**Background**
A coal mine drills gas drainage, water and exploration holes from its roadways. It needs a compact crawler hydraulic drill rig that moves along a roadway under its own power and drills into the side wall. The mine runs its rigs itself and pays for their repairs. Hot work is forbidden where they stand.

**Goals**
- 1,200 N m at the drill rod, at 70 r/min or more, from 22 kW.
- At least 70 kN of push and 95 kN of pull, anywhere in the feed's travel.
- Holes 150 m deep.
- Level holes from 1.0 to 1.4 m above the floor, and holes from 45° below level to 80° above it at a height the maker may choose.
- Travel at 1.4 km/h on the level, and up slopes of 1 in 5.
- If power or oil pressure fails, a hanging rod string of 10 kN stays held and nothing raised sinks.
- Wear parts can be changed underground with hand tools.

**Constraints**
- 80 rigs a year, at a price of about €90,000 each.
- On the move: at most 2.5 m long, 1.65 m wide and 2.45 m high. Mass at most 3,000 kg without oil.
- Roadways are 3 m wide, with the roof 2.5 to 2.6 m above an uneven floor. The rig must stand firm under full feed force, and may use floor and roof to do so.
- Rods: flush-jointed, 50 mm across, 6.5 kg/m, in lengths of 400 and 800 mm.
- Supply: 660 V, three-phase, 50 Hz, by a trailing cable 28 mm across. Flushing water: 30 L/min at 10 bar.
- Methane may be present: electrical equipment to IEC 60079, group I. Wet rock, falling stones and abrasive slurry are normal.

---

The hard load is a stuck string. I size the feed for about 120 kN of pull at its best point, so that 95 kN remains at its worst. That force acts up to 1.4 m above the floor, on a machine that weighs only 27 kN. Weight can't hold it, so the rig must clamp itself between floor and roof.

**Drilling across the tracks**

The rig travels along the roadway and drills sideways. A drill unit lying lengthwise would need a turntable to face the wall: a second slewing ring under the full feed force. I lay the feed beam across the tracks instead and let the tracks set the azimuth. That saves the ring and its cost; aiming takes some shunting.

Three props press on the roof. The two side props have a 110 bore and give 74 kN each at 8 MPa, the centre one 40 kN, 188 kN in all. The side props also serve as guide columns: bronze-lined sleeves slide on their barrels and carry the drill unit. A separate mast would need its own columns in the same space. At full pull I estimate 25 kN m at a column's foot. The 126/110 barrel has a section modulus of 82,300 mm³, so it sees 304 MPa, and I estimate peaks of 510. That is beyond S355; side barrels, rods, sockets and side sleeves are of quenched and tempered 42CrMo4.

Four floor jacks level the rig. The props' force acts nearer one end, so that pair takes (970 + 425) / 2,060 = 68% of 188 kN plus half the weight, about 140 kN. That is some 80 kN on the worse jack. An 80 bore at 20 MPa gives 100 kN. A 90 kN push up a steep hole makes the load about 105; the jack's valve holds 141.

One 80/50 cylinder lifts the drill unit by 650, which puts the spindle 905 to 1,555 above the floor. A self-locking slewing drive of 4,000 N m tilts it. Its axis meets the rod's line, so feed force puts no torque on the worm. What remains is weight: about 240 kg of slide and head, some 1.0 m out, make 2.4 kN m.

**A 600 stroke in a 1.65 m rig**

The beam with its end plate is 1,033 long. A fixed beam with 600 more would be 1,633, which uses up the width limit before any hose or motor overhangs. So the head rides on a slide that runs out of the beam like a drawer. It is held by two bronze guides at the beam's mouth and two bronze shoes at its own nose, 875 apart when in and 275 when out.

The 90/45 cylinder pulls rods with its full bore (6,362 mm² × 20 MPa = 127 kN) and drills with its annulus (95 kN). It lies 265 under the spindle. With the slide right out each pair of guides carries 265/275 of the force, and friction of 0.1 on both leaves 127 / 1.19 = 107 kN to pull and 80 to push. Fully in, 120 and 90 remain.

In steep up-holes the slide's tail would strike the rig. A reach limiter reads lift, tilt and feed, and is to stop the movement within 20; fast feed leaves 0.2 s, to be tested. At full lift it allows the whole stroke to 45°, but only 280 at 80°. Rods are added behind the spindle. Upright, only 556 are free there, so steep holes take the 400 rods.

**Turning and holding the rod**

Rods pass through the head, so the motor stands beside the spindle. A single 8:1 stage with a 17-tooth pinion of module 4 would need a wheel over 540 across. Two spur stages, 21:52 and 17:55, keep the largest wheel near 230. A 55 mL/r motor at 20 MPa gives 175 N m; times 8.01 and 0.87 that is 1,220 N m. The main pump's 38 L/min turn the spindle at about 80 r/min. Two opposed 30216 taper roller bearings carry the feed.

In the chuck, oil squeezes a rubber sleeve onto four toothed jaws. Each back, with its share of the gaps, is 82 wide and 108 long: at 20 MPa, less the opening springs, 695 kN. At a friction of 0.174 they hold 121 kN. Full torque takes 48 kN at the rod's skin; with 95 kN of pull that adds up to 106 kN.

The gripper works the other way round: disc springs close it and oil opens it. Each jaw presses with 43 kN, so two hold 2 × 43 × 0.174 = 15 kN with no power. An interlock valve drops the gripper's oil when chuck pressure falls, and a small accumulator keeps the chuck tight meanwhile. Counterbalance valves hold every ram that carries load.

**Power, oil and gas**

A flameproof 22 kW motor drives a tandem pump: 38 L/min for rotation, fast feed and travel, 14 for the rest. About 11.5 kW end as heat. The flushing water is there while drilling and warms by only 5.5 K at 30 L/min, so I use a shell-and-tube cooler and no fan. None flows in travel or rod pulling; the oil's heat then must be worked out. The tank holds 90 L. A baffle separates the return from the suction, whose 34 bore passes 52 L/min at 0.95 m/s.

Isolator, contactor and control supply sit in a welded flameproof case with ground joints. Apart from the motor's cable, only intrinsically safe 12 V leaves it, for the methane monitor, buttons and reach limiter.

Each track has a bought 2,000 N m drive, which gives 1,800 N m at 20 MPa. On a pitch radius of 162 that is 11 kN, 22 for both. A 1 in 5 slope needs 5.4 kN, and rolling perhaps 2.7.

The hoses of feed, gripper and head run in two slack loops between bulkhead plates, one from deck to beam and one from beam to head. The fixed runs need tight-bend hose rated for radii of 40, 50 and 70 at DN6, DN10 and DN12.

**Making eighty a year**

At this volume and price I avoid tooling. Hull, track frames, lift frame and beam are laser- or plasma-cut plate and sawn section, welded. Bores and grooves that must line up are finished after welding. Only gear case, cover and chuck housing are sand castings, because their rounded rooms would take many welded pieces; they get draft, and in each half of the gear case the bearing seats are cut in one set-up. Cover and chuck housing each locate on one dowel in a round hole and one in a slot, so hole spacing can't jam them. The head foot's two dowels share the feed force, so both holes are round and are reamed through the foot as a marked set. Tracks, travel drives, jacks, slewing drive and valves are bought.

Assembly goes upward: hull, tracks, power pack and tank, props, then the lift frame lowered over the barrels, beam, slide, head, gripper, and last boxes and hoses. For service, the wear guides slide out of the beam's end, the gripper's jaws come out behind screwed caps, and rollers and sprockets are bolted.

**Check against the brief**

- Torque and speed: about 80 r/min from 22 kW is met by calculation. 1,220 N m is only 2% over, on an assumed efficiency of 0.87, which must be measured before release.
- Feed: met by calculation, 80 kN push and 107 kN pull with the slide right out.
- Depth of 150 m: missed for steep up-holes. At 80° they take 14.5 bar of water, and the mine gives 10; a booster pump must be added. Otherwise to be tested; rock decides it.
- Hole heights and angles: level holes met, from 905 to 1,555. 45° below level met: with the tilt axis 1,400 up, the rod clears track and hoses, and the head drawn back stays under the roof. 80° up is met at full lift, with 280 of stroke. Where the jacks must raise the rig by more than 16 under a 2.5 m roof, full lift is blocked, and stroke and room for rods shrink: to be tested.
- Travel: met by calculation, 27 r/min × 1,008 mm = 1.6 km/h, with force to spare on the slope.
- Holding on failure: met by calculation, 15 kN against 10, with valves, worm and track brakes for the rest; the interlock's timing is to be tested.
- Hand-tool repairs: missed for the sleeves' liners, the props' glands and the centre prop's piston, set with retaining compound and strong thread locker, which take heat to loosen. Screwed retainers must replace these. The rest is laid out for, to be tested.
- Travelling size: met, 2,272 × 1,480 × 2,200 with the centre prop drawn in.
- Mass: met on an estimate of 2,700 kg without oil; to be weighed.
- Roadway: met. The side props reach 2,695. With an 800 rod added for a level hole the rig takes about 2.1 m of the width.
- Standing firm: to be tested. A level pull of 120 kN, on 188 at the roof and 215 at the floor, needs a friction of 0.30; its load on the jacks is still to be calculated. I estimate peaks of 510 MPa in the side columns and 650 MPa in the right sleeve's wall at full pull. Such tube yields at about 750, but its welds need a fatigue calculation before release.
- Supply: met. Water: see depth. Group I: designed for, to be certified.
- Price: not costed. Cut-plate weldments, only three castings, bought drives and no turntable serve it.

Some weak spots stay open. Full lift needs a roof of 2,484, which leaves 16 for levelling under the lowest roof; more takes a shorter centre sleeve. A full pull from a steep up-hole below full lift would put 120,000 / 3,063 = 39 MPa on the lift cylinder's rod side, above its 35; such pulls belong at full lift, against the end of its stroke. As a low roof can block full lift, the cylinder's valve gives way at 35 MPa. It lets the rod side's oil over to the bore side, which needs 5,027 mm³ for each 3,063 that come; anti-cavitation checks draw the missing 39% from the return line, so that no gap is left into which the drill unit could drop. Whether they keep up with the feed is to be tested before release. The 95 kN of the brief stay held, at 95,000 / 3,063 = 31 MPa. The gripper's disc springs are hard worked and must be changed yearly or after 100,000 openings. The chuck's oil distributor seals by a gap and always leaks a little to the tank.

design.py (build123d, millimetres) builds the pieces and their assembly, and ends with product, the parts list, where each made piece names the folder of its shop programs. Its other words: bodies: what moves as one, the first standing still; joins: how the copies of a body hold; joints: a tree, each at 0 in the pose drawn; stops: copies that meet at the end of a range; couples: gears, screws, belts and cables; springs: their two ends; cables: drawn only; order: each copy with the way it comes from, and how far; show: about six seconds of the product at work; yearly: how many are made in a year; spec: the ratings, loads, sizes and flows of such a product; drives: what moves each axis; tools: tool points with their payload; tolerances: datums, sizes and fits that matter, by piece. Part 1 of 7:

FILE: design.py
"""Crawler hydraulic underground drill rig, 22 kW, 1200 N m. The louvred end lies toward -y; the rod drills toward -x."""

import functools
import math

from build123d import *


# ---- Tracks
GAUGE, SHOE_W, PITCH = 1020, 180, 72
TRACK_BUSH_D = 24
TEETH, RUN = 14, 22  # sprocket teeth; links in each straight run
PITCH_R = PITCH / 2 / math.sin(math.pi / TEETH)
WHEEL_Y, AXLE_Z, RAIL_R = RUN * PITCH / 2, 204, 140
FRAME_T, FRAME_GAP, FRAME_LOW, FRAME_HIGH = 12, 104, 90, 270  # track frame
FRAME_OUT = FRAME_GAP / 2 + FRAME_T
ROLLER_D, ROLLER_W, ROLLER_AXLE, AXLE_END, ROLLER_SEAL = 110, 103, 30, 24, 42
ROLLERS = [*((y, AXLE_Z - RAIL_R + ROLLER_D / 2) for y in (-510, -170, 170, 510)), (0, AXLE_Z + RAIL_R - ROLLER_D / 2)]
IDLER_W, IDLER_AXLE, IDLER_SEAL, YOKE_GAP, YOKE_REACH = 73, 40, 55, 74, 162
BUSH_L, BUSH_WALL, WHEEL_SEAL_W, WHEEL_RECESS = 25, 2, 7, 8  # each wheel runs on two bushes, in grease between two seals
TENSION_Z, TENSION_L, YOKE_HEAD_T = 218, 280, 20
TENSION_Y = -WHEEL_Y + YOKE_REACH + YOKE_HEAD_T
SPROCKET_T, SPROCKET_TIP, HUB_D, SPROCKET_PCD, DRIVE_PCD = 25, 172, 170, 196, 170
# Each travel drive sits in a box: the frame's inner plate, a drum round the motor, and a cheek, which also holds on to the last cross tube
DRUM_D, DRUM_WALL, DRUM_L, DRIVE_R = 219, 12.5, 88, 114

# ---- Hull and deck
DECK_Z, DECK_T, DECK_HALF, DECK_END = 440, 15, 405, 900
DECK_LOW = DECK_Z - DECK_T
HULL_HALF, HULL_T, HULL_LOW, HULL_Y = 315, 10, 155, (-970, 680)
CROSS_YS, CROSS_W, CROSS_H, CROSS_WALL = (-620, -260, 110, 620), 100, 80, 8
JACKS = [(s * 235, y) for y in (-1090, 970) for s in (-1, 1)]
JACK_STROKE, JACK_CLEAR, JACK_HOLES, JACK_FLANGE = 200, 110, 100, 22
JACK_BORE, JACK_ROD_D, JACK_D, JACK_VALVE, JACK_PORT_ZS = 80, 56, 95, 30, (372, 352)
GUSSET_X, GUSSET_T = 150, 15  # each jack's flange lies between a gusset and the hull's side
STOP_POSTS, STOP_POST_H = [(287, -712), (348, 573)], 205
WATER_PIPE_AT, WATER_PIPE_H, WATER_PIPE_D, WATER_PIPE_R, WATER_PIPE_END = (-335, -880), 340, 34, 70, 52
LOCKS = [(208, -555), (352, -560), (-250, -120)]  # load-holding valves of the centre, right and left prop
HOSE_HOLES, HOSE_HOLE_D, HULL_END_HOLES = [(263, -630), (-262, 125), (-235, 790), (235, 790)], 70, [(0, 360), (215, 360), (-250, 350)]
COOLER_Y, COOLER_L, COOLER_D, COOLER_FEET_YS, COOLER_PORT_YS = 755, 280, 108, (20, 65), (20, 62)  # it hangs under the console
COOLER_Z, COOLER_BOLTS = DECK_LOW - COOLER_D / 2 - 11, 150
POST_X, POST_W, POST_WALL, POST_NOTCH_Z, POST_PLAY = 335, 140, 12, 310, 0.6  # a post under each side prop leads its moment into the hull
FILTER_AT, REDUCER_AT = (60, 622), (205, 505)

# ---- Power pack: IEC 180L motor (feet 279 x 279, shaft 48 x 110, spigot 250 on a 300 circle), pump with an SAE B face
MOTOR_X, MOTOR_Z, MOTOR_FACE, MOTOR_R, SHAFT_HEIGHT = -55, 430, -322, 205, 180
MOTOR_FEET = [(MOTOR_X + s * 139.5, MOTOR_FACE - 121 - k * 279) for s in (-1, 1) for k in (0, 1)]
MOTOR_PCD, BELL_L, PUMP_BOLTS = 300, 190, 146
BED_T, BED_Y, BELL_FLANGE = 15, (-757, -400), 14
BED_TOP = HULL_LOW + CROSS_H + BED_T
ARCH_R = MOTOR_R + 10
SADDLE_Z, SADDLE_RIBS, RIB_T, TOP_T = 680, (-620, -730), 20, 25
SADDLE_FEET, SADDLE_FOOT, SADDLE_FOOT_HOLES = [(MOTOR_X + s * 245, -685) for s in (-1, 1)], (64, 146, 20), [(0, y) for y in (-25, 0, 25)]
PEDESTAL_X, PEDESTAL_PLATE, PEDESTAL_GAP, PEDESTAL_WEB_X = -335.5, (135, 260, 35), 116, -325
PEDESTAL_HOLES = [(x, y) for x in (-48, 0, 48) for y in (-105, 105)]

# ---- Tank
TANK_X, TANK_Y, TANK_Z, TANK_T, TANK_R = (-255, 300), (190, 560), (162, 700), 4, 40
TANK_COVER, TANK_COVER_AT = (370, 160), (73, 378)
FILLER_AT, BLEED_AT, RETURN_AT, DIPSTICK_AT, TANK_UNION_AT = (194, 390), (176, 335), (-30, 378), (-199, 409), (262, 275)
SUCTION_AT, SUCTION_THREAD, SUCTION_BORE, SUCTION_BOSS_D, TANK_BOLT_YS = (190, 290), (48, 2), 34, 64, (250, 480)  # 52 L/min pass the bore at 0.95 m/s
# The tank is filled to the dipstick's upper mark, 90 L; with all rams out the oil falls to the lower. It returns near the floor, and goes round a baffle to the suction
OIL_ZS, RETURN_PIPE, BAFFLE_X, BAFFLE = (520, 620), (42, 38, 450), 60, (276, 440)
DIP_Z, TANK_DRAIN_AT, TANK_DRAIN_THREAD, TANK_DRAIN_BOSS = 400, (100, 500), (20, 1.5), (40, 50, 8)  # dipstick, thermometer and drain lines reach down to DIP_Z
DRAINS_AT, BULB_AT = (30, 510), (-40, 510)  # behind the centre prop

# ---- Props: the side pair stands toward the overhanging head
PROP_XS, PROP_Y, SEAT_Z, SOCKET_TOP, SOCKET_D = (-240, 325), -385, 650, 785, 150
BARREL_D, BORE_D, ROD_D, ROD_BORE = 126, 110, 95, 75
SOCKET_WALL, SOCKET_BORE = 12.5, BARREL_D + 0.2  # 25 kN m at a prop's foot stress the socket's rim with 350 MPa
BASE_H, BARREL_L, GLAND_HEAD, GLAND_IN, PISTON_H = 50, 935, 25, 80, 80
BARREL_BEVEL, ROD_BEVEL = 6, 8  # the feet of barrel and rod are bevelled to a root face of 2, welded through onto their spigots, and dressed flush
PROP_OUT, PROP_STROKE, ROD_L = 70, 760, 953  # drawn right in, the ram keeps its pin above the gland
WIPER_W, WIPER_T, WIPER_LIP, BAND_W, BAND_T, BAND_ZS, C_BAND_Z = 5, 4, 3, 15, 2.5, (25, 60), 8  # wipers in the glands, guide bands on the pistons
LEAD_IN, ROD_SEAL_Z, PIN_SINK = (1.8, 5), 11, 18.5  # a seal goes on over a 20 degree lead-in and countersunk holes
GLAND_THREAD, PAD_THREAD = (114, 2), (48, 3)
COLLAR_H, PIN_DROP, PIN_D, PAD_D, PAD_H = 67, 72, 16, 170, 120
ROD_MOUTH, ROD_MOUTH_L = 77, 88  # wider than the stem's O-ring, which passes the pin's hole there
PIPE_D, PIPE_BORE, PIPE_L, PORT_R, PORT_THREAD = 16, 10, 813, 32, (14, 1.5)
PIPE_PLAY, PIPE_RING_Z, C_PIPE_RING_Z, PIPE_GROOVE, BACK_UP_T = 0.1, 10, -7, (2, 6.2), 1.4  # a back-up ring lies on each side of a stand pipe's O-ring
UNION_HOLE_D, UNION_R, UNION_BODY, PROP_TURNS = 24, 90, 24, (-90, 0)  # the props' unions go in through the sockets' walls, and look outward on the left
CENTRE_AT, C_BARREL_D, C_BORE_D, C_ROD_D, C_ROD_BORE = (0, -575), 90, 80, 70, 50
C_FOOT_H, C_ROD_L, C_PISTON_H, C_GLAND_IN, C_STROKE, C_EXTENSION = 30, 740, 50, 30, 600, 486
C_BARREL_L = C_GLAND_IN + C_PISTON_H + C_STROKE + 15
C_COLLAR_H, C_PAD_D, C_PAD_H = 56, 160, 123
C_PIN_L, C_PIN_SUNK = 40, 1  # a pin from each side holds the centre stem, and ends just under the tube's skin, which the sleeve slides over
C_GLAND_THREAD, C_PISTON_THREAD, C_PIPE_L, C_GLAND_HEAD, C_SEAL_Z, SPOT_FACE = (83, 1.5), (52, 1.5), 780, 36, -18, (22, 2)
C_PORT_D, C_PORT_SINK = 6, 8  # right out, the centre rod's port stops 6 short of the seal's groove

# ---- Lift frame
SLEEVE_D, SLEEVE_BORE, SLEEVE_Z, SLEEVE_L = 152, 131, 1080, 280
LINER_L, LINER_SPAN, SLEEVE_MOUTH = 80, 175, 128  # both liners stay on the column at full lift, where a steep pull presses their ends with 25 MPa
C_SLEEVE_D, C_SLEEVE_BORE, C_SLEEVE_Z, C_SLEEVE_L, C_LINER_L, C_LINER_Z, C_LINER_SINK = 106, 96, 1391, 570, 120, 60, 2
PLATE_T, PLATE_TOP, PLATE_NECK, PLATE_SET = 45, 1390, 140, 10  # its face lies PLATE_SET in front of the axes of the props; a full pull stresses the neck with 150 MPa
PLATE_Y = PROP_Y - PLATE_SET
FLANGE_W, FLANGE_H, FLANGE_T = 152, 360, 15
BRACKET_HALF, BRACKET_T, RIB_LAND, RIB_NOSE, RIB_HEEL = 45, 25, 10, 15, 80  # the bracket's ribs hook over the cross plate's top edge, and leave a land for their weld
FLANGE_Y = CENTRE_AT[1] + C_SLEEVE_D / 2 + FLANGE_T
FLANGE_BOLTS = [(s * 63, z) for s in (-1, 1) for z in (35, 180, 325)]
LIFT_AT, LIFT_PIN_Z, LIFT_CLOSED, LIFT_STROKE, LIFT_OUT = (206, -345), 195, 870, 650, 250
LIFT_BORE, LIFT_ROD_D, LIFT_D, LIFT_PIPE_AT, LIFT_VALVE, LIFT_VALVE_Z = 80, 50, 92, (-52, 10), (90, 72, 56), 290  # its valve lies under the deck, out of the head's reach
LUG_T, LUG_GAP, LUG_REACH, LIFT_PIN_D = 15, 32, 35, 30
LIFT_EYE_Z = LIFT_PIN_Z + LIFT_CLOSED + LIFT_OUT

# ---- Tilt drive and feed beam
SPINDLE_Z = 1155
TILT_X, TILT_Z = 15, SPINDLE_Z  # the rod's line meets the tilt axis, so that the feed puts no torque on the worm
SLEW_H, SLEW_PCD, RING_PCD, CRADLE_T = 100, 270, 175, 35
SLEW_ANGLES, CRADLE_SINK, WORM_AT, WORM_L = [22.5 * k for k in range(-1, 10)], 17, (-146, 38), 170
TILT_HOSE_Y = PLATE_Y + SLEW_H - 25  # the tilt's hoses and the encoder's cable rise here, clear of the cradle
BEAM_X, BEAM_HALF, BEAM_LOW, BEAM_T = (-370, 633), 125, 780, 10
BEAM_END_T, BEAM_R = 30, 20
SPINDLE_Y = PLATE_Y + SLEW_H + CRADLE_T + BEAM_HALF
RAIL_W, RAIL_H, RAIL_LOW, GROOVE_Z, GUIDE_SINK = 45, 80, 927, 25, 4
RAIL_TOP = RAIL_LOW + RAIL_H
RAIL_JOINT = 200  # each rail ends at a guide housing; their groove is finished in line after welding
# The slide runs like a telescopic boom: in two wear guides at the beam's end, and on two shoes at its own nose, 275 to 875 apart
WEAR_L, WEAR_W, WEAR_H, WEAR_HOLES, WEAR_PLAY = 140, 30, 38, (-55, -25, 25, 55), 0.2
SHOE_L, SHOE_PINS, SHOE_PIN = 100, (-30, 30), (8, 36)
SLIDE_X, SLIDE_W, RUNNER_NOSE, RUNNER_W, RUNNER_T, RUNNER_Z, RUNNER_LAND = (-300, 597), 140, -362, 200, 25, 985, 0.5
FEED_Z, FEED_STROKE, FEED_PCD, FEED_PORT = RUNNER_Z - RUNNER_T - RUNNER_LAND - SLIDE_W / 2, 600, 64, (-325, 865)
FEED_BORE, FEED_ROD_D, FEED_D, FEED_VALVE = 90, 45, 105, (48, 60, 56)
# The reach limiter reads lift, tilt and feed. At its limit, or without power, it shuts off tilting, lowering and feeding back; lifting and feeding forward always lead away from the rig.
# From each lift up, REACH lists (tilt, most feed) from the least to the most tilt allowed, to be interpolated. Tilted, the drill unit so stays 20 clear of the rig
REACH = {
    -250: [(0, 600)],
    -200: [(0, 600), (10, 600)],
    -100: [(-20, 600), (20, 600)],
    0: [(-90, 600), (25, 600)],
    100: [(-90, 600), (30, 600), (35, 330), (45, 160)],
    200: [(-90, 600), (35, 600), (40, 410), (50, 260), (70, 120)],
    300: [(-90, 600), (40, 600), (45, 490), (50, 400), (70, 240), (80, 160), (90, 160)],
    400: [(-90, 600), (45, 600), (55, 480), (70, 360), (80, 280), (85, 260), (90, 260)],
}
SENSOR_WAY, SENSOR_WAY_D, SENSOR_PLUG, ENCODER = (16, 16), 10, (14, 10), (44, 30)  # the feed sensor's cable passes the bulkheads between four hoses
# Bulkhead plates hold the ends of two hose loops, from the deck to the beam and from the beam to the head
BULKHEAD_T, WAY_D, WAY_PITCH, WAY_Y, DECK_WAYS, BEAM_WAYS = 6, 24, 32, 125, (-200, 572), (-40, 930)
# The loop to the head rolls on radii of 141 (DN12) and 110 (DN10)
HEAD_WAYS, HEAD_WAY_BOLTS, LOOP_ENDS = (62, 1190), [(25, -128), (80, -128)], (420, -355)

# ---- Gripper
GRIP_X, GRIP_L, GRIP_BASE_T, GRIP_TOP, RISER_W, RISER_T, RISER_Y = -55, 290, 20, 1272, 40, 20, 103
GRIP_BASE_Z = RAIL_TOP + RISER_T
GRIP_FLOOR = GRIP_BASE_Z + GRIP_BASE_T
BLOCK_L, BLOCK_W, BLOCK_TOP, BLOCK_DRAINS = 146, 200, 1225, [(-85, -25), (-85, 25)]
SUMP_D, SUMP_TOP, SCRAPER_Z, SCRAPER = 50, -24, 40, (2.5, 3)  # the slurry falls from between the jaws into the drains, and a scraper on each piston keeps it from the O-ring
# The rod runs in a hardened bush with 0.4 of play a side, so that it stays 0.47 clear of the open jaws' teeth
GUIDE_BORE, GUIDE_SEAT, GUIDE_FLANGE, GUIDE_SCREWS_PCD = 50.8, (62, 30), (88, 10), 75
GRIP_BORE, GRIP_STEM, GRIP_STEP, GRIP_PCD, JAW_OPEN, JAW_TRAVEL = 100, 70, 54, 118, 1.5, 3
CLOSE_PORT, JAW_DOWEL, GUIDE_PIN, GUIDE_PIN_AT, BORE_LEAD = (27, 86), (12, 20), (8, 20), (13, 0), 1.2
SPRING_SEAT, STACK_H, STEM_RING_Z, HEAD_RING_Z, GRIP_CAP_T = 73, 31.5, 48, 64, 23
GRIP_GROOVE = (2.3, 4 + BACK_UP_T)  # a back-up ring lies behind each of a piston's O-rings, away from the oil that opens the jaw
CAP_SPIGOT_L, CAP_RING_Z, CAP_RING_W, CAP_GROOVE_DEPTH = 9.5, -5.6, 2.8, 1.55  # a back-up ring lies outside each cap's O-ring, past the bore's lead-in
FLUTE_D, FLUTE_ANGLE, GROOVE_W, GROOVE_PITCH, GROOVE_DEPTH = 5, 15, 4, 5, 0.8  # flutes and grooves leave teeth on all jaws
GRIP_BOLT_Y, GRIP_BOLT_XS, GRIP_DOWEL_XS, GRIP_DOWEL = 111, (-131, -108, -85, 85, 108, 131), (-40, 40), (12, 36)  # they make the base the beam's lid
GRIP_BOLTS, GRIP_DOWELS = ([(x, s * GRIP_BOLT_Y) for s in (-1, 1) for x in xs] for xs in (GRIP_BOLT_XS, GRIP_DOWEL_XS))
BLOCK_BOLTS = [(x, y) for x in (-50, 50) for y in (-65, 65)]
CHEEK_T, CHEEK_XS = 20, (-135, 101)  # the chuck reaches in under the hood behind the second
HOOD_SCREWS = [(x, y) for x in CHEEK_XS for y in (-40, 40)]
HOOD_PLUG = (-86, -47)  # it closes the hole for the oil can
HOOD_LINE = [(108, -43), (65, 0), (-65, 0), (-108, -43)]

# ---- Rotary head; its sketches lie across the spindle, the first size along y and the second up
DRILL_ROD_D, CASE_X, JOINT_X, COVER_X, CASE_FLOOR, CASE_TOP = 50, 300, 430, 500, -145, 251
STAGE_1, STAGE_2, BACKLASH = (3, 21, 52), (4, 17, 55), 0.3  # module, pinion, wheel
INPUT_AT, INPUT_SPIGOT, INPUT_PCD = (-77, 138), 125, 160  # ISO 3019-2 face, 125 spigot and four M12 on 160
CASE_LINE = [(-85, -150, 25), (85, -150, 25), (143, -75, 40), (143, 195, 40), (88, 256, 30), (-30, 256, 40), (-153, 226, 22), (-153, -62, 40)]
ROOM_LINE = [(-36, -123, 30), (36, -123, 30), (96, -82, 30), (123, -30, 30), (123, 184, 30), (76, 229, 30), (-26, 229, 30), (-131, 190, 30), (-131, -22, 30), (-96, -82, 30)]
JOINT_BOLTS = [(100, -105), (-103, -105), (132, 20), (132, 150), (25, 240), (-100, 221), (-141, -10), (-141, 50)]
JOINT_DOWELS = [(125, -60), (-136, -48)]
SLOT_ALONG, SLOT_ACROSS = 1, 0.04  # cover and chuck housing are each placed by their first dowel; the second only keeps them from turning, and has this play in its slot
DRAFT, WALL_IN, COVER_IN = 1.5, 345, 455  # draft in degrees; x of the inner faces of the two end walls
# 30216 and 30206: bore, outside, width, cone, cup, corner radii, roller, count, angles of race and roller, apex, apex to roller
MAIN_BEARING = (80, 140, 28.25, 26, 22, 2.5, 2, 14.1, 21, 15.996, 14.195, -202.961, 224.28)
COUNTER_BEARING = (30, 62, 17.25, 16, 14, 1, 1, 7.5, 16, 13.856, 11.927, -100.123, 111.295)
CUP_FIT = 0.04  # the seats of the cups are N7
SHOULDERS = (344, 456)  # x of the faces that the bearings' cones sit against
HEAD_FOOT_X, HEAD_FOOT_W, HEAD_FOOT_T = (255, 616), 156, SPINDLE_Z + CASE_FLOOR - RUNNER_Z
CASE_BOLTS = [(x, y) for x in (322, 408, 472) for y in (-56, 56)]
FOOT_BOLTS = [(x, y) for x in (276, 522, 555) for y in (-56, 56)]
FOOT_DOWELS = [(365, -56), (365, 56)]  # gear case and runner are each drilled and reamed through the foot, bolted to it; the three stay a marked set
SIGHT_AT, SIGHT_SIZE, SIGHT_HOLES = (365, 28), (110, 90), (86, 66)
FILL_X, DRAIN_AT, SHIM_T = 15, (0, -108), 0.5  # the shims are chosen to preload the bearings
SEAL_D, SEAL_W, GEAR_SEAT, WHEEL_X, WHEEL_W = 100, 10, 84, 352, 50
COUNTER_SEAT, COUNTER_WHEEL_X, STAGE_1_X, STAGE_1_W = 36, 404, 414, 34
MOTOR_SHOULDER, MOTOR_SHAFT_L = COVER_X - 32, 55
KEY_L, WHEEL_KEY_X, NOSE_KEY_X, COUNTER_KEY_X = 45, WHEEL_X + WHEEL_W / 2, 259, 430
SHROUD_X, SHROUD_D, SHROUD_BOLTS = 125, 220, [(x, y) for x in (-94, 94) for y in (-84, 84)]
SHROUD_DOWELS, SHROUD_DOWEL = [(-104, -50), (104, -50)], (10, 24)
CHUCK_X, CHUCK_L, CHUCK_D, CHUCK_BORE, CHUCK_PCD, CHUCK_CAP_T, PILOT_L = 87, 124, 174, 140, 157, 18, 3
BACK_X, BACK_T, NUT_SEAT, HUB_END, OIL_HUB_D = CHUCK_X + CHUCK_L, 30, 18, CASE_X - 2, 110
# With no rod in the chuck the jaws' flanks meet after 1.06, and their backs still stand 1.4 beyond the rims' inner edges
JAW_R, JAW_END_R, JAW_GAP, JAW_LEAD, JAW_PIN_RS = 58, 54, 1.5, 2.5, (36.5, 49.5)
JAW_SPRING_R, JAW_SPRING_ZS, JAW_POCKET = 41, (20, 48, 76, 104), (15, 12)
# A rim on the chuck's cap and back carries each end of the rubber sleeve. The jaws' ends go under it, which leaves the rubber a slit of RIM_PLAY
RIM_IN, RIM_OUT, RIM_L, RIM_PLAY = 55.5, 62, 8, 0.15
STRIP_T, STRIP_ANGLE, STRIP_L, CHUCK_SCREWS = 1, 30, CHUCK_L - 2 * (RIM_L + RIM_PLAY), 16
SPINDLE_NOSE, NOSE_D, NUT_THREAD, SPINDLE_BORE = BACK_X + 3, 76, (72, 2), 54
THRUST_D, THRUST_X, THRUST_RING_ZS = 94, (HUB_END - 10, SHOULDERS[0] - MAIN_BEARING[3]), (5, 20)
# The distributor floats on the chuck's hub and seals by its gap of 0.02 alone. It is of iron, so that it grows with the steel hub as the oil warms
DISTRIBUTOR_D, DISTRIBUTOR_X, DISTRIBUTOR_L, DISTRIBUTOR_PLAY, DISTRIBUTOR_RING_ZS = 140, 262, 36, 0.04, (8, 28)
LEDGE_X, DISTRIBUTOR_RIM, DISTRIBUTOR_END_PLAY = DISTRIBUTOR_X - 1, 4, 0.1
LEAK_HOLES, HOLD_PIN, HUB_SEAL, HUB_SEAL_X, LEDGE_R = [(0, -62), (-62, 0), (0, 62)], (6, 20), (OIL_HUB_D, 130, 12), 245, 58
WEEP_D, WEEP_X = 18, HUB_SEAL_X - 10.5  # in an up-hole the slurry leaves the chuck's room through its underside, just ahead of the hub's seal
OIL_X, OIL_WAY_D, OIL_WAY_R, OIL_WAY_Z, OIL_PLUG, FACE_RING_SEAT = DISTRIBUTOR_X + DISTRIBUTOR_L / 2, 5, 47, 24, (6, 5), (10, 1.5)
CHUCK_FILTER_X, FILTER_SEAT, MOUTH_L, MOUTH_STEP = 255, 120, 43, 2.5
HOUSING_COVER, HOUSING_COVER_X, COVER_SCREW_X, BLEED_HOLE_D = (66, 42, 4), 177, 160, 20  # the chuck is bled through the hole under it
ELBOW, ELBOW_AT, ELBOW_HOLES = (44, 120, 32), (591, -95), [(x, 36) for x in (-14, 14)]  # on the head's foot, it turns a rotation hose toward the motor

# ---- Boxes
SHEET, BOX_R = 3, 22
NEAR_HALF, NEAR_Y, NEAR_TOP, NEAR_STEP_Y, NEAR_STEP = 290, (-1230, -833), 800, -925, 25
LOUVRE, LOUVRE_PITCH, LOUVRE_TOP = (110, 26), (162, 62), 705
FAR_HALF, FAR_Y, FAR_TOP, APRON = 345, (670, 1042), 820, 155
CLEAT, CLEAT_HOLES, BOX_FOOT, BOX_FOOT_HOLES = (30, 268, 8), 240, (52, 220, 8), 160
NEAR_MID, FAR_MID = -1070, 880
NEAR_HATCH_SCREWS, HATCH_EAR = [(-166, -1162), (-92, -962), (104, -976), (104, -1137), (-44, -1147)], 32
HATCH_STRIP, STRIP_SCREW = 16, (248, -1158)
NEAR_LID_HOLES, FAR_LID_HOLES, LID_HOLE_D = [(-250, -1104), (237, -1010), (30, -1213), (-192, -947)], [(222, 1019), (-300, 826)], 5
MONITOR_AT, MONITOR_HOLES, MONITOR_GLAND, START_AT, LEGEND = (-8, -1046), (124, 124), (30, 25), (-112, -1026), (30, 90, 1.5)
FAR_HATCH, FAR_HATCH_AT, HATCH_T = (490, 242), (0, 873), 6
GAUGES = [(x, 830) for x in (-115, 0, 115)]
LEVEL_GAUGE_AT, LEVERS, LEVER_L = (-185, 935), [(-274, 958), (274, 958)], 190
SECTIONS = ("far left jack", "near left jack", "near right jack", "centre prop", "right prop", "left prop", "tilt", "feed", "rotation", "gripper", "chuck", "lift", "far right jack")
BANK_Y, BANK_SECTIONS, BANK_PITCH, BANK_HOLES, SOLENOID, SOLENOID_AT = 935, len(SECTIONS), 36, (530, 150), (32, 36), (27, 50)
BANK_END = BANK_SECTIONS * BANK_PITCH / 2 + 15
# The interlock valve with its accumulator hangs inside the console's left wall, the reach limiter inside its right; sizes along y, z and x
INTERLOCK, INTERLOCK_AT, INTERLOCK_HOLES, ACCUMULATOR, ACCUMULATOR_THREAD = (80, 80, 80), (740, 730), (56, 56), (74, 115), (18, 1.5)
LIMITER, LIMITER_AT, LIMITER_HOLES, LIMITER_GLANDS, GLAND_L = (150, 100, 45), (790, 720), (126, 76), range(-60, 61, 24), 15
STARTER_AT, STARTER, STARTER_WALL, STARTER_BASE_T, STARTER_LID_T = (25, -1115), (300, 160, 230), 14, 20, 14
# The lid's joint is flameproof to IEC 60079-1, group I: ground bare faces 36 wide, with 19.5 from the inside to each screw hole
STARTER_FLANGE = (344, 204, 19.5)
STARTER_SCREWS = [*((x, s * 90) for x in (-126, -42, 42, 126) for s in (-1, 1)), *((s * 160, y) for y in (-38, 38) for s in (-1, 1))]
STARTER_BASE, STARTER_BOLTS = (400, 180), [(s * 187, y) for s in (-1, 1) for y in (-74, 74)]
STARTER_ENTRIES = [(-1, 0, 110), (1, -30, 110), (1, 30, 160)]  # the line bushing, and the glands of the motor's and the intrinsically safe cable
MAINS, CONTROL, SENSOR, CORE, EARTH = 20, 9, 7, 5, 5  # cables of 4 x 6 mm2; 7 x 1 mm2; 4 x 0.75 mm2, screened; 2 x 0.75 mm2; 16 mm2
EARTH_INSIDE, EARTH_OUTSIDE, EARTH_ON_DECK = (60, 45), (186, 20), (211, -962)
CONTACTOR_X, TRANSFORMER_X, SAFE_SUPPLY_X, ISOLATOR_X, BOARD_X = -82, 4, 102, -90, 20
BOARD, BOARD_HOLES, STANDOFF_H = (100, 70, 1.6), (90, 60), 28
COUPLER_AT, SPARE_ENTRY_AT = (STARTER_AT[1], 540), (-1080, 540)
# The mains inlet screws into a flameproof terminal chamber, which is welded on the starter: 14 threads engage, and the lid's ground joint is 24 wide, with 9.5 to each screw hole
CHAMBER_X, CHAMBER_W, CHAMBER_Z, CHAMBER_WALL, CHAMBER_FLOOR = (SHEET + 1 - NEAR_HALF, STARTER_AT[0] - STARTER[0] / 2), 110, (500, 595), 24, 15
CHAMBER_LID, CHAMBER_SCREW_IN, INLET_THREAD, INLET_D, BUSHING_WAY_D = (137, CHAMBER_W, 14), 10, (32, 1.5), 68, 24
# A cleat on a post of the deck takes the pull of the trailing cable
TAIL_D, TAIL_OUT, TAIL_L, ANCHOR, ANCHOR_Y, CLEAT_BLOCK, CLEAT_SCREWS = 28, 48, 130, (40, 140, 20), -1015, (30, 70, 36), 50
GUARD_D, CLAMP_HOLES, SHEET_HOLE_D, CABLE_HOLE = 55, 84, 50, (235, 610)
BIG_GUARD_CLAMPS = [(-378, 720, DECK_Z), (-110, -700, SADDLE_Z), (75, -700, SADDLE_Z)]
LOOP_CLAMP = (-110, 1365)

COARSE = {3: 0.5, 5: 0.8, 6: 1, 8: 1.25, 10: 1.5, 12: 1.75, 16: 2, 20: 2.5}
CLEAR = {3: 3.4, 5: 5.5, 6: 6.6, 8: 9, 10: 11, 12: 13.5, 16: 17.5, 20: 22}
PRESS = 0.1  # on the diameter of the bronze liners, which go in with retaining compound
UP, DOWN = (Align.CENTER, Align.CENTER, Align.MIN), (Align.CENTER, Align.CENTER, Align.MAX)
SIDES = (-1, 1)


# ================================================================ Drawing aids
def ring(count, d, start=0.0):
    return [(d / 2 * math.cos(a), d / 2 * math.sin(a)) for a in (math.radians(start + 360 * k / count) for k in range(count))]


def corners(w, h, at=(0, 0)):
    return [(at[0] + a * w / 2, at[1] + b * h / 2) for a in SIDES for b in SIDES]


def mirrored(half):
    """A symmetric outline from its right half."""
    return [*half, *((-p[0], *p[1:]) for p in reversed(half))]


def facing(at, way):
    """A place whose z points out of the work."""
    return Plane(at, z_dir=way).location


def level(z, points=((0, 0),)):
    return [Pos(x, y, z) for x, y in points]


def under(z, points=((0, 0),)):
    return [Pos(x, y, z) * Rot(180, 0, 0) for x, y in points]


def outline(points, plane=Plane.XY):
    """A polygon; a third number at a corner is its radius."""
    with BuildSketch() as sketch:
        Polygon(*(p[:2] for p in points), align=None)
        for p in points:
            if len(p) > 2:
                fillet(sketch.vertices().sort_by_distance((*p[:2], 0))[0], p[2])
    return plane * sketch.sketch


def half_section(points):
    """(r, z) points of a turned piece; a third number at a corner is its chamfer."""
    path = []
    for before, p, after in zip([points[-1], *points], points, [*points[1:], points[0]]):
        here = Vector(p[:2])
        path += [tuple(here + (Vector(q[:2]) - here).normalized() * p[2])[:2] for q in (before, after)] if len(p) > 2 else [p]
    return outline(path, Plane.XZ)


def strip(line, t, r):
    """Section of a bent sheet, which lies to the left of the line; r is the inside radius."""
    points = [Vector(p) for p in line]
    ways = [(b - a).normalized() for a, b in zip(points, points[1:])]
    near, far = [], []
    for p, a, b in zip(points, [ways[0], *ways], [*ways, ways[-1]]):
        q, turn = p + Vector(-a.Y - b.Y, a.X + b.X) * (t / (1 + a.dot(b))), a.cross(b).Z
        radii = [(), ()] if abs(turn) < 1e-9 else [(r + t,), (r,)] if turn > 0 else [(r,), (r + t,)]
        near.append((p.X, p.Y, *radii[0]))
        far.append((q.X, q.Y, *radii[1]))
    return outline(near + far[::-1])


def holes(d, places, depth=None):
    """Through holes along z at (x, y) points, or holes of that depth into the work at places."""
    with Locations(*places):
        Cylinder(d / 2, depth or 4000, align=DOWN if depth else Align.CENTER, mode=Mode.SUBTRACT)


def tapped(d, places, depth, pitch=None):
    """Blind threads, with the tap drill's run-on below them."""
    pitch = pitch or COARSE[d]
    holes(d, places, depth)
    holes(d - pitch, places, depth + 2 * pitch)


def lead_in(d, places, width, angle=90):
    """Chamfers on the mouths of bores; angle is the cone's."""
    depth = width / math.tan(math.radians(angle / 2))
    with Locations(*places):
        Cone(d / 2, d / 2 + width, depth, align=DOWN, mode=Mode.SUBTRACT)


def groove(r, root, z, width):
    """The corners of a groove in a half section, in the order of rising z."""
    return [(r, z), (root, z), (root, z + width), (r, z + width)]


def keyway(w, length, floor, z):
    """A round-ended keyway (DIN 6885) in the +x side of a shaft; floor is its distance from the axis."""
    with BuildSketch(Plane.YZ.offset(floor)) as slot:
        with Locations((0, z)):
            SlotOverall(length, w, rotation=90)
    return slot.sketch


def teeth(module, count):
    """A spur gear's outline as a 20 degree hob leaves it, with a tooth on +x."""
    alpha, r = math.radians(20), module * count / 2
    base, tip, root, nose = r * math.cos(alpha), r + module, r - 1.25 * module, 0.25 * module
    half = (math.pi * module - BACKLASH) / 4 / r + math.tan(alpha) - alpha
    depth = 1.25 * module - nose
    across = (math.pi * module - BACKLASH) / 4 + depth * math.tan(alpha) + nose / math.cos(alpha)
    flank = []
    for slope in (90, 70, 52, 38, 28, 22):  # the fillet that the hob's rounded tip leaves
        lean = math.radians(slope)
        x, y = r - depth - nose * math.sin(lean), -depth / math.tan(lean) - nose * math.cos(lean)
        flank.append((math.hypot(x, y), math.atan2(y, x) + (across + depth / math.tan(lean)) / r))
    start = max(flank[-1][0], base) + 0.15 * module
    for radius in (start + (tip - start) * k / 5 for k in range(6)):
        pressure = math.acos(base / radius)
        flank.append((radius, half - math.tan(pressure) + pressure))
    with BuildSketch() as gear:
        with BuildLine():
            for k in range(count):
                at = lambda radius, angle: (radius * math.cos(angle + 2 * math.pi * k / count), radius * math.sin(angle + 2 * math.pi * k / count))
                for s in SIDES:
                    Spline(*(at(radius, s * angle) for radius, angle in flank))
                ThreePointArc(at(tip, -flank[-1][1]), at(tip, 0), at(tip, flank[-1][1]))
                ThreePointArc(at(root, flank[0][1]), at(root, math.pi / count), at(root, 2 * math.pi / count - flank[0][1]))
        make_face()
    return gear.sketch


def make_plate(w, h, t, d=None, at=(), r=0):
    """A plain rectangular plate about its middle, with holes of one size."""
    with BuildPart() as plate:
        with BuildSketch():
            RectangleRounded(w, h, r) if r else Rectangle(w, h)
        extrude(amount=t)
        if at:
            holes(d, at)
    return plate.part


def make_tube(d, bore, length):
    with BuildPart() as tube:
        with BuildSketch():
            Circle(d / 2)
            Circle(bore / 2, mode=Mode.SUBTRACT)
        extrude(amount=length)
    return tube.part


def make_turned(points):
    with BuildPart() as piece:
        revolve(half_section(points), Axis.Z)
    return piece.part


def box_section(w, h, wall, r):
    with BuildSketch() as section:
        RectangleRounded(w, h, r)
        RectangleRounded(w - 2 * wall, h - 2 * wall, r - wall, mode=Mode.SUBTRACT)
    return section.sketch


# ================================================================ Hull, deck and motor bridge
NEAR_FEET = [(s * (NEAR_HALF - SHEET - BOX_FOOT[0] / 2), NEAR_MID) for s in SIDES]
FAR_FEET = [(s * (FAR_HALF - SHEET - BOX_FOOT[0] / 2), FAR_MID) for s in SIDES]
FOOT_HOLES = [(-12, s * BOX_FOOT_HOLES / 2) for s in SIDES]
BOX_BOLTS = [(x + math.copysign(1, x) * u, y + v) for x, y in NEAR_FEET + FAR_FEET for u, v in FOOT_HOLES]
JACK_BOLTS = [p for at in JACKS for p in corners(JACK_HOLES, JACK_HOLES, at)]
TANK_EAR_XS = (TANK_X[0] - 25, TANK_X[1] + 25)
TANK_BOLTS = [(x + math.copysign(8, x), y) for x in TANK_EAR_XS for y in TANK_BOLT_YS]
LOCK_BOLTS = [(x, y + s * 22) for x, y in LOCKS for s in SIDES]
REDUCER_BOLTS = [(REDUCER_AT[0] + s * 22, REDUCER_AT[1]) for s in SIDES]
BANK_BOLTS = corners(*BANK_HOLES, (0, BANK_Y - 12))
FILTER_BOLTS = [(FILTER_AT[0] + s * 48, FILTER_AT[1]) for s in SIDES]
STARTER_FEET = [(STARTER_AT[0] + x, STARTER_AT[1] + y) for x, y in STARTER_BOLTS]
COOLER_FEET = [(s * COOLER_BOLTS / 2, COOLER_Y + y) for y in COOLER_FEET_YS for s in SIDES]
COOLER_PORTS = [(0, COOLER_Y + y) for y in COOLER_PORT_YS]
SADDLE_BOLTS = [(x + u, y + v) for x, y in SADDLE_FEET for u, v in SADDLE_FOOT_HOLES]
CLAMP_BOLTS = [(x, y + s * CLAMP_HOLES / 2, z) for x, y, z in BIG_GUARD_CLAMPS for s in SIDES]


def make_deck():
    near, far = NEAR_Y[0] + 14, FAR_Y[1]
    with BuildPart() as deck:
        extrude(outline(mirrored([(NEAR_HALF - 20, near, 10), (HULL_HALF + 2, near + 50), (HULL_HALF + 8, -940), (DECK_HALF, -DECK_END), (DECK_HALF, DECK_END + 20), (FAR_HALF, DECK_END + 20, 10), (FAR_HALF, far, 25)])), DECK_T)
        left, right = MOTOR_X - MOTOR_R - 6, MOTOR_X + MOTOR_R + 6
        notch = (LIFT_AT[0] + 36, LIFT_AT[1] + LIFT_VALVE[1] + SENSOR_PLUG[1] + 4)  # the lift cylinder's valve goes down through it
        well = [(left + 10, -945, 10), (right - 10, -945, 10), (right, -770), (right, PROP_Y, 10), (LIFT_AT[0], PROP_Y), (notch[0], LIFT_AT[1]), (*notch, 10), (65, notch[1], 10), (65, 150, 10), (-175, 150, 10), (-175, -298, 10), (left, -298, 10), (left, -770)]
        extrude(outline(well), DECK_T, mode=Mode.SUBTRACT)
        with BuildSketch():
            with Locations((sum(TANK_X) / 2, sum(TANK_Y) / 2)):
                RectangleRounded(TANK_X[1] - TANK_X[0] + 8, TANK_Y[1] - TANK_Y[0] + 8, 8)
        extrude(amount=DECK_T, mode=Mode.SUBTRACT)
        holes(LIFT_D + 6, [LIFT_AT])
        holes(HOSE_HOLE_D, HOSE_HOLES)
        holes(30, COOLER_PORTS)
        holes(30, [(PROP_XS[1] + 25, PROP_Y)])  # drains the socket
        holes(26, [*STOP_POSTS, WATER_PIPE_AT])
        holes(12, JACK_BOLTS + TANK_BOLTS + SADDLE_BOLTS)
        holes(10, BOX_BOLTS + BANK_BOLTS + FILTER_BOLTS + STARTER_FEET + COOLER_FEET)
        holes(8, [*LOCK_BOLTS, *(p[:2] for p in CLAMP_BOLTS[:2]), EARTH_ON_DECK])
    return deck.part


def make_hull_side():
    (front, back), foot = HULL_Y, HULL_LOW
    with BuildPart() as wall:
        extrude(outline([(-1160, DECK_LOW), (-1160, 370), (front, foot + 70), (front, foot), (back, foot), (back, 315, 15), (1035, 355), (1035, DECK_LOW)]), HULL_T)
        with Locations(*((y, foot) for y in CROSS_YS)):
            Box(CROSS_W + 1, 2 * CROSS_H, 4 * HULL_T, mode=Mode.SUBTRACT)
        with Locations((PROP_Y + POST_PLAY / 2, DECK_LOW)):  # the post is set against the notch's front edge
            Box(POST_W + POST_PLAY, 2 * (DECK_LOW - POST_NOTCH_Z), 4 * HULL_T, mode=Mode.SUBTRACT)
        holes(HOSE_HOLE_D, [ROLLERS[-1]])  # for the driver, and the hoses of the water and the lift
        holes(44, [(LIFT_AT[1], LIFT_PIN_Z)])  # for the circlip pliers
    return wall.part


POST_SLOT_X = HULL_HALF - HULL_T / 2 - POST_X


def post_slot():
    """The slot by which a post straddles the hull's side."""
    with BuildSketch(Plane.XZ) as slot:
        with Locations((POST_SLOT_X, 0)):
            SlotCenterToCenter(2 * (POST_NOTCH_Z - BED_TOP), HULL_T + POST_PLAY, rotation=90)
    return slot.sketch


def make_column_post():
    with BuildPart() as post:
        extrude(box_section(POST_W, POST_W, POST_WALL, 2 * POST_WALL), DECK_LOW - BED_TOP)
        extrude(post_slot(), POST_W, both=True, mode=Mode.SUBTRACT)
    return post.part


def make_hull_end():
    return make_plate(2 * (HULL_HALF - HULL_T), DECK_LOW - HULL_LOW, HULL_T, HOSE_HOLE_D, [(x, z - (HULL_LOW + DECK_LOW) / 2) for x, z in HULL_END_HOLES])


def gusset(root, tip):
    with BuildPart() as plate:
        extrude(outline([(root, HULL_LOW + 10), (root, DECK_LOW), (tip, DECK_LOW), (tip, DECK_LOW - 55, 10)]), GUSSET_T, dir=(0, 0, 1))
    return plate.part


def make_near_gusset():
    return gusset(HULL_Y[0], JACKS[0][1] - 70)


def make_far_gusset():
    return gusset(HULL_Y[1], JACKS[-1][1] + 65)

def ways(y, z, rows):
    """The holes of a bulkhead plate: three across, in so many rows."""
    return [(y + WAY_PITCH * a, z + WAY_PITCH * (b - (rows - 1) / 2)) for b in range(rows) for a in (-1, 0, 1)]


def bulkhead(points, at, cable=()):
    """Its sketch lies in the rig's y and z."""
    with BuildPart() as plate:
        extrude(outline(points), BULKHEAD_T)
        holes(WAY_D, at)
        if cable:
            holes(SENSOR_WAY_D, [cable])
    return plate.part


WAY_EDGE = WAY_PITCH + WAY_D / 2 + 9
DECK_CABLE_WAY, BEAM_CABLE_WAY = (WAY_Y + SENSOR_WAY[0], DECK_WAYS[1] + SENSOR_WAY[1]), (WAY_Y + SENSOR_WAY[0], BEAM_WAYS[1] - SENSOR_WAY[1])


def make_deck_bulkhead():
    near, far, top = WAY_Y - WAY_EDGE, WAY_Y + WAY_EDGE, DECK_WAYS[1] + WAY_EDGE
    return bulkhead([(near, DECK_Z), (far, DECK_Z), (far, top, 10), (near, top, 10)], ways(WAY_Y, DECK_WAYS[1], 3), DECK_CABLE_WAY)


def make_belly_plate():
    with BuildPart() as plate:
        extrude(outline(mirrored([(HULL_HALF + 10, HULL_Y[0] - 10, 10), (HULL_HALF + 10, HULL_Y[1], 10)])), 6)
        holes(50, MOTOR_FEET)  # for the driver; they also drain the hull
        holes(TANK_DRAIN_BOSS[1] + 20, [TANK_DRAIN_AT])  # the tank's plug lies sunk in it
    return plate.part


CROSS_L = GAUGE - 2 * FRAME_OUT


def make_cross_tube():
    with BuildPart() as tube:
        extrude(box_section(CROSS_W, CROSS_H, CROSS_WALL, 12), CROSS_L)
        holes(8, [facing((0, -CROSS_H / 2, 60), (0, -1, 0))], CROSS_WALL)  # vent
    return tube.part


def make_motor_bed():
    wall, ear = HULL_HALF - HULL_T, POST_X - POST_W / 2 - 5
    with BuildPart() as bed:
        extrude(outline(mirrored([(wall, BED_Y[0]), (wall, CROSS_YS[1]), (ear, CROSS_YS[1]), (ear, BED_Y[1], 15)])), BED_T)
        holes(CLEAR[12], MOTOR_FEET)
    return bed.part


def make_lifting_lug():
    with BuildPart() as lug:
        extrude(outline([(0, 0), (104, 0, 10), (104, 126, 12), (0, 126)]), 20)
        with BuildSketch():
            with Locations((76, 56)):
                SlotOverall(68, 20, rotation=90)
        extrude(amount=20, mode=Mode.SUBTRACT)
    return lug.part


def lug(reach, low, high):
    with BuildPart() as plate:
        extrude(outline([(-reach, low), (36, -36, 34), (36, 36, 34), (-reach, high)]), LUG_T)
        holes(LIFT_PIN_D + 0.3, [(0, 0)])
    return plate.part


def make_cylinder_lug():
    return lug(LUG_REACH, -CROSS_H / 2, CROSS_H / 2)


def socket(foot):
    """A tube from z = foot of the rig, bored from its mouth to the prop's seat."""
    height, seat = SOCKET_TOP - foot, SEAT_Z - foot
    with BuildPart() as tube:
        add(make_tube(SOCKET_D, SOCKET_D - 2 * SOCKET_WALL, height))
        holes(SOCKET_BORE, level(height), height - seat)
        holes(CLEAR[16], [facing((0, s * SOCKET_D / 2, seat + BASE_H / 2), (0, s, 0)) for s in SIDES], 15)
        holes(UNION_HOLE_D, [facing((x, y, seat + BASE_H / 2), (x, y, 0)) for x, y in ring(4, SOCKET_D, 45)[2:]], 15)
    return tube.part


def make_right_socket():
    with BuildPart() as tube:
        add(socket(DECK_Z))
        holes(50, [facing((0, -SOCKET_D / 2, 120), (0, -1, 0))], 25)  # the window through which it is cleaned
    return tube.part


def make_left_socket():
    return socket(SEAT_Z)


def make_socket_seat():
    return make_tube(SOCKET_D - 2 * SOCKET_WALL, 90, 20)


def arched_rib(points, t):
    with BuildPart() as rib:
        extrude(outline(points), t)
        holes(2 * ARCH_R, [(MOTOR_X, MOTOR_Z)])
    return rib.part


BRIDGE_Z, PEDESTAL_Z = DECK_Z + SADDLE_FOOT[2], DECK_Z + 2 * PEDESTAL_PLATE[2]


def make_saddle_rib():
    return arched_rib([(MOTOR_X + x, z) for x, z in mirrored([(270, BRIDGE_Z), (270, 540), (185, SADDLE_Z - TOP_T)])], RIB_T)


def make_pedestal_rib():
    edge = PEDESTAL_X - PEDESTAL_PLATE[0] / 2
    return arched_rib([(edge, PEDESTAL_Z), (-170, PEDESTAL_Z), (-170, SEAT_Z - TOP_T), (PEDESTAL_WEB_X, SEAT_Z - TOP_T), (edge, PEDESTAL_Z + 30)], TOP_T)


def make_pedestal_web():
    return make_plate(PEDESTAL_GAP, SEAT_Z - TOP_T - PEDESTAL_Z, RIB_T)


def make_saddle_top():
    x, y = CENTRE_AT
    with BuildPart() as top:
        extrude(outline([(-245, -760, 10), (135, -760, 10), (135, -612, 10), (x + 50, -612, 10), (x + 50, y + 50, 45), (x - 50, y + 50, 45), (x - 50, -612, 10), (-245, -612, 10)]), TOP_T)
        holes(CLEAR[10], [(x + u, y + v) for u, v in ring(4, 56, 45)])
        holes(8, [p[:2] for p in CLAMP_BOLTS[2:]])
    return top.part


def make_pedestal_top():
    return make_plate(170, 176, TOP_T, 90, [(0, 0)], 10)


def make_pedestal_pad():
    return make_plate(*PEDESTAL_PLATE, 20, PEDESTAL_HOLES, 6)


def make_pedestal_foot():
    return make_plate(*PEDESTAL_PLATE, CLEAR[20], PEDESTAL_HOLES, 6)


def make_saddle_foot():
    return make_plate(*SADDLE_FOOT, CLEAR[12], SADDLE_FOOT_HOLES, 6)


def make_stop_post():
    return make_tube(60, 52, STOP_POST_H)


def make_post_cap():
    return make_tube(66, 22, 8)  # M22 x 1.5 for the stop button


def make_water_pipe():
    with BuildPart() as pipe:
        with BuildLine():
            FilletPolyline((0, 0, 0), (0, 0, WATER_PIPE_H), (0, WATER_PIPE_R + WATER_PIPE_END, WATER_PIPE_H), radius=WATER_PIPE_R)
        with BuildSketch():
            Circle(WATER_PIPE_D / 2)
            Circle(WATER_PIPE_D / 2 - 4, mode=Mode.SUBTRACT)
        sweep()
    return pipe.part


# ================================================================ Undercarriage
def frame_plate(tail):
    hump = ROLLERS[-1][1] + 28
    with BuildPart() as plate:
        nose = [(-WHEEL_Y - 80, FRAME_HIGH, 20), (-WHEEL_Y - 80, AXLE_Z - 66, 20), (-690, FRAME_LOW + 48), (-600, FRAME_LOW)]
        extrude(outline([*nose, *tail, (75, FRAME_HIGH), (30, hump, 20), (-30, hump, 20), (-75, FRAME_HIGH)]), FRAME_T)
        with BuildSketch():
            with Locations((-WHEEL_Y - 50, AXLE_Z)):
                SlotCenterToCenter(180, IDLER_AXLE + 0.4)
            with Locations(*((y, z + math.copysign(25, z - AXLE_Z)) for y, z in ROLLERS)):  # each roller's load seats its axle in the end of a slot
                SlotCenterToCenter(50, AXLE_END + 0.2, rotation=90)
        extrude(amount=FRAME_T, mode=Mode.SUBTRACT)
    return plate.part


DRIVE_TAIL = [(WHEEL_Y + DRIVE_R, FRAME_LOW, 110), (WHEEL_Y + DRIVE_R, AXLE_Z + DRIVE_R, 110), (720, AXLE_Z + DRIVE_R, 40), (640, FRAME_HIGH)]


def make_inner_frame_plate():
    with BuildPart() as plate:
        add(frame_plate(DRIVE_TAIL))
        holes(141, [(WHEEL_Y, AXLE_Z)])
        holes(CLEAR[12], [(WHEEL_Y + u, AXLE_Z + v) for u, v in ring(8, DRIVE_PCD, 22.5)])
    return plate.part


def make_drive_drum():
    return make_tube(DRUM_D, DRUM_D - 2 * DRUM_WALL, DRUM_L)


def make_drive_cheek():
    nose, jaw = CROSS_YS[-1] - CROSS_W / 2 + 15, HULL_LOW - 35
    with BuildPart() as cheek:
        extrude(outline([(nose, jaw, 10), (720, FRAME_LOW, 40), *DRIVE_TAIL, (nose, FRAME_HIGH, 10)]), FRAME_T)
        holes(DRUM_D - 2 * DRUM_WALL, [(WHEEL_Y, AXLE_Z)])
        with BuildSketch():
            with Locations((CROSS_YS[-1], HULL_LOW + CROSS_H / 2)):
                RectangleRounded(CROSS_W, CROSS_H + 0.6, 12)
        extrude(amount=FRAME_T, mode=Mode.SUBTRACT)
    return cheek.part


def make_outer_frame_plate():
    return frame_plate([(570, FRAME_LOW), (610, FRAME_LOW + 50), (610, FRAME_HIGH)])


def make_frame_top():
    return make_plate(2 * FRAME_OUT + 12, 510, 10)


def make_tensioner_seat():
    return make_plate(FRAME_GAP, 2 * (FRAME_HIGH - TENSION_Z), 20, CLEAR[16], [(0, 0)])


def wheel(width, axle_d, seal_d, rim):
    """rim: the tread's half section, from one end face to the middle."""
    w, bore, boss = width / 2, axle_d / 2 + BUSH_WALL, seal_d / 2 + 10
    half = [(bore, WHEEL_RECESS - w, 0.8), (seal_d / 2, WHEEL_RECESS - w), (seal_d / 2, -w, 0.5), (boss, -w), (boss, 2 - w), (rim[0][0], 2 - w, 2), *rim]
    return make_turned([*half, *((r, -z, *more) for r, z, *more in reversed(half))])


def make_track_roller():
    tread = ROLLER_D / 2
    return wheel(ROLLER_W, ROLLER_AXLE, ROLLER_SEAL, [(tread + 10, -38), (tread, -37)])


def axle(half, thread):
    """half: its outline from one end to the middle."""
    end = half[0][1]
    with BuildPart() as shaft:
        revolve(half_section([(0, end), *half, *((r, -z, *more) for r, z, *more in reversed(half)), (0, -end)]), Axis.Z)
        tapped(thread, level(-end) + under(end), 2 * thread)
    return shaft.part


def make_roller_axle():
    return axle([(AXLE_END / 2, 0.5 - FRAME_OUT, 1), (AXLE_END / 2, -FRAME_GAP / 2), (ROLLER_AXLE / 2 - 0.03, -FRAME_GAP / 2, 1)], 12)


def make_idler_axle():
    return axle([(IDLER_AXLE / 2 - 0.03, -FRAME_OUT - 0.3, 1)], 16)


def make_idler():
    tread = RAIL_R - 0.1
    return wheel(IDLER_W, IDLER_AXLE, IDLER_SEAL, [(tread, -15), (tread + 9, -13)])


def make_yoke_arm():
    with BuildPart() as arm:
        extrude(outline([(-36, -36, 35), (YOKE_REACH, -30), (YOKE_REACH, 44), (-36, 36, 35)]), FRAME_T)
        holes(IDLER_AXLE + 0.2, [(0, 0)])
    return arm.part


def make_yoke_head():
    return make_plate(YOKE_GAP + 2 * FRAME_T + 4, 90, YOKE_HEAD_T, 20, [(0, 0)], 4)  # M20 for the tensioner


def make_sprocket():
    with BuildPart() as wheel:
        with BuildSketch():
            Circle(SPROCKET_TIP)
            with PolarLocations(PITCH_R, TEETH, 90):
                with BuildLine() as gap:
                    ThreePointArc((-5, -11), (-TRACK_BUSH_D / 2 - 0.1, 0), (-5, 11))
                    Polyline((-5, 11), (20, 24), (20, -24), (-5, -11))
                add(Face(gap.wire()), mode=Mode.SUBTRACT)
        extrude(amount=SPROCKET_T)
        holes(HUB_D + 0.4, [(0, 0)])
        holes(CLEAR[12], ring(8, SPROCKET_PCD))
    return wheel.part


def track_links():
    """The place of each link, with z out through its shoe."""
    pins = [(-WHEEL_Y + PITCH * k, PITCH_R) for k in range(RUN)] + [(WHEEL_Y + v, u) for u, v in ring(TEETH, 2 * PITCH_R)[:TEETH // 2]]
    pins += [(-y, -z) for y, z in pins]
    return pins, [Pos(0, (a[0] + b[0]) / 2, (a[1] + b[1]) / 2) * Rot(math.degrees(math.atan2(b[1] - a[1], b[0] - a[0])), 0, 0) for a, b in zip(pins, pins[1:] + pins[:1])]


def make_track():
    """A track group as sold: two rails of links, bushed pins, and single-grouser shoes with a mud hole."""
    pins, links = track_links()
    crest = AXLE_Z - PITCH_R
    with BuildPart() as shoe:
        with Locations((0, 0, 19)):
            Box(SHOE_W - 8, PITCH - 3, 9, align=UP)
        extrude(outline([(-33, 27), (-15, 27), (-19, crest), (-29, crest)], Plane.YZ), SHOE_W / 2, both=True)
        with Locations((0, 14, 24)):
            Box(30, 28, 12, mode=Mode.SUBTRACT)
    with BuildPart() as track:
        with BuildSketch(Plane.YZ.offset(17), Plane.YZ.offset(-33)):
            Polygon(*pins[::-1], align=None)
            offset(amount=20, kind=Kind.INTERSECTION)
            SlotCenterToCenter(2 * WHEEL_Y, 2 * RAIL_R, mode=Mode.SUBTRACT)
        extrude(amount=16)
        with BuildSketch(Plane.YZ):
            with Locations(*pins):
                Circle(TRACK_BUSH_D / 2)
        extrude(amount=35, both=True)
        with Locations(*links):
            add(shoe.part)
    return track.part


def make_travel_motor():
    with BuildPart() as motor:
        revolve(half_section([(0, -175), (70, -175, 6), (70, -FRAME_GAP / 2), (100, -FRAME_GAP / 2), (100, -34, 2), (50, -34), (50, 50), (0, 50)]), Axis.Z)
        with Locations((0, 0, -175)):
            Box(90, 70, 12, align=DOWN)
        holes(12, under(-FRAME_GAP / 2, ring(8, DRIVE_PCD, 22.5)), 18)
    return motor.part


def make_travel_hub():
    seat = -SPROCKET_T / 2
    with BuildPart() as hub:
        revolve(half_section([(50.05, -33.9), (111, -33.9, 2), (111, seat), (HUB_D / 2, seat), (HUB_D / 2, 78, 3), (78, 78), (78, 84, 2), (0, 84), (0, 50.1), (50.05, 50.1)]), Axis.Z)
        holes(12, level(seat, ring(8, SPROCKET_PCD)), 20)
        holes(12, level(84, ring(10, 134) + ring(2, 70)), 4)
    return hub.part


def make_tensioner():
    with BuildPart() as unit:
        coils = [p for k in range(8) for p in ((25, 42 + 21 * k), (37, 42 + 21 * k, 4), (37, 58 + 21 * k, 4), (25, 58 + 21 * k))]
        revolve(half_section([(0, -18), (10, -18), (10, 0), (20, 0), (20, 28), (38, 28), (38, 38), (25, 38), *coils, (25, 210), (38, 210), (38, 220), (30, 220), (30, TENSION_L), (0, TENSION_L)]), Axis.Z)
        holes(16, level(TENSION_L), 28)
    return unit.part


def make_jack_barrel():
    length = DECK_LOW - JACK_CLEAR - 30
    with BuildPart() as barrel:
        Box(JACK_HOLES + 30, JACK_HOLES + 30, JACK_FLANGE, align=DOWN)
        Cylinder(JACK_D / 2, length, align=DOWN)
        with Locations((0, JACK_D / 2 + JACK_VALVE, sum(JACK_PORT_ZS) / 2 - DECK_LOW)):  # its load-holding valve
            Box(60, JACK_VALVE + 12, 56, align=(Align.CENTER, Align.MAX, Align.CENTER))
        holes(JACK_BORE, level(-20), JACK_STROKE + 35)
        holes(JACK_ROD_D + 0.1, under(-length), 40)
        holes(CLEAR[12], corners(JACK_HOLES, JACK_HOLES))
    return barrel.part


def make_jack_ram():
    foot, piston, r = JACK_CLEAR - DECK_LOW, JACK_BORE / 2 - 0.05, JACK_ROD_D / 2
    return make_turned([(0, -20), (piston, -20), (piston, -55), (r, -55), (r, foot + 28), (58, foot + 14), (58, foot, 2), (0, foot)])
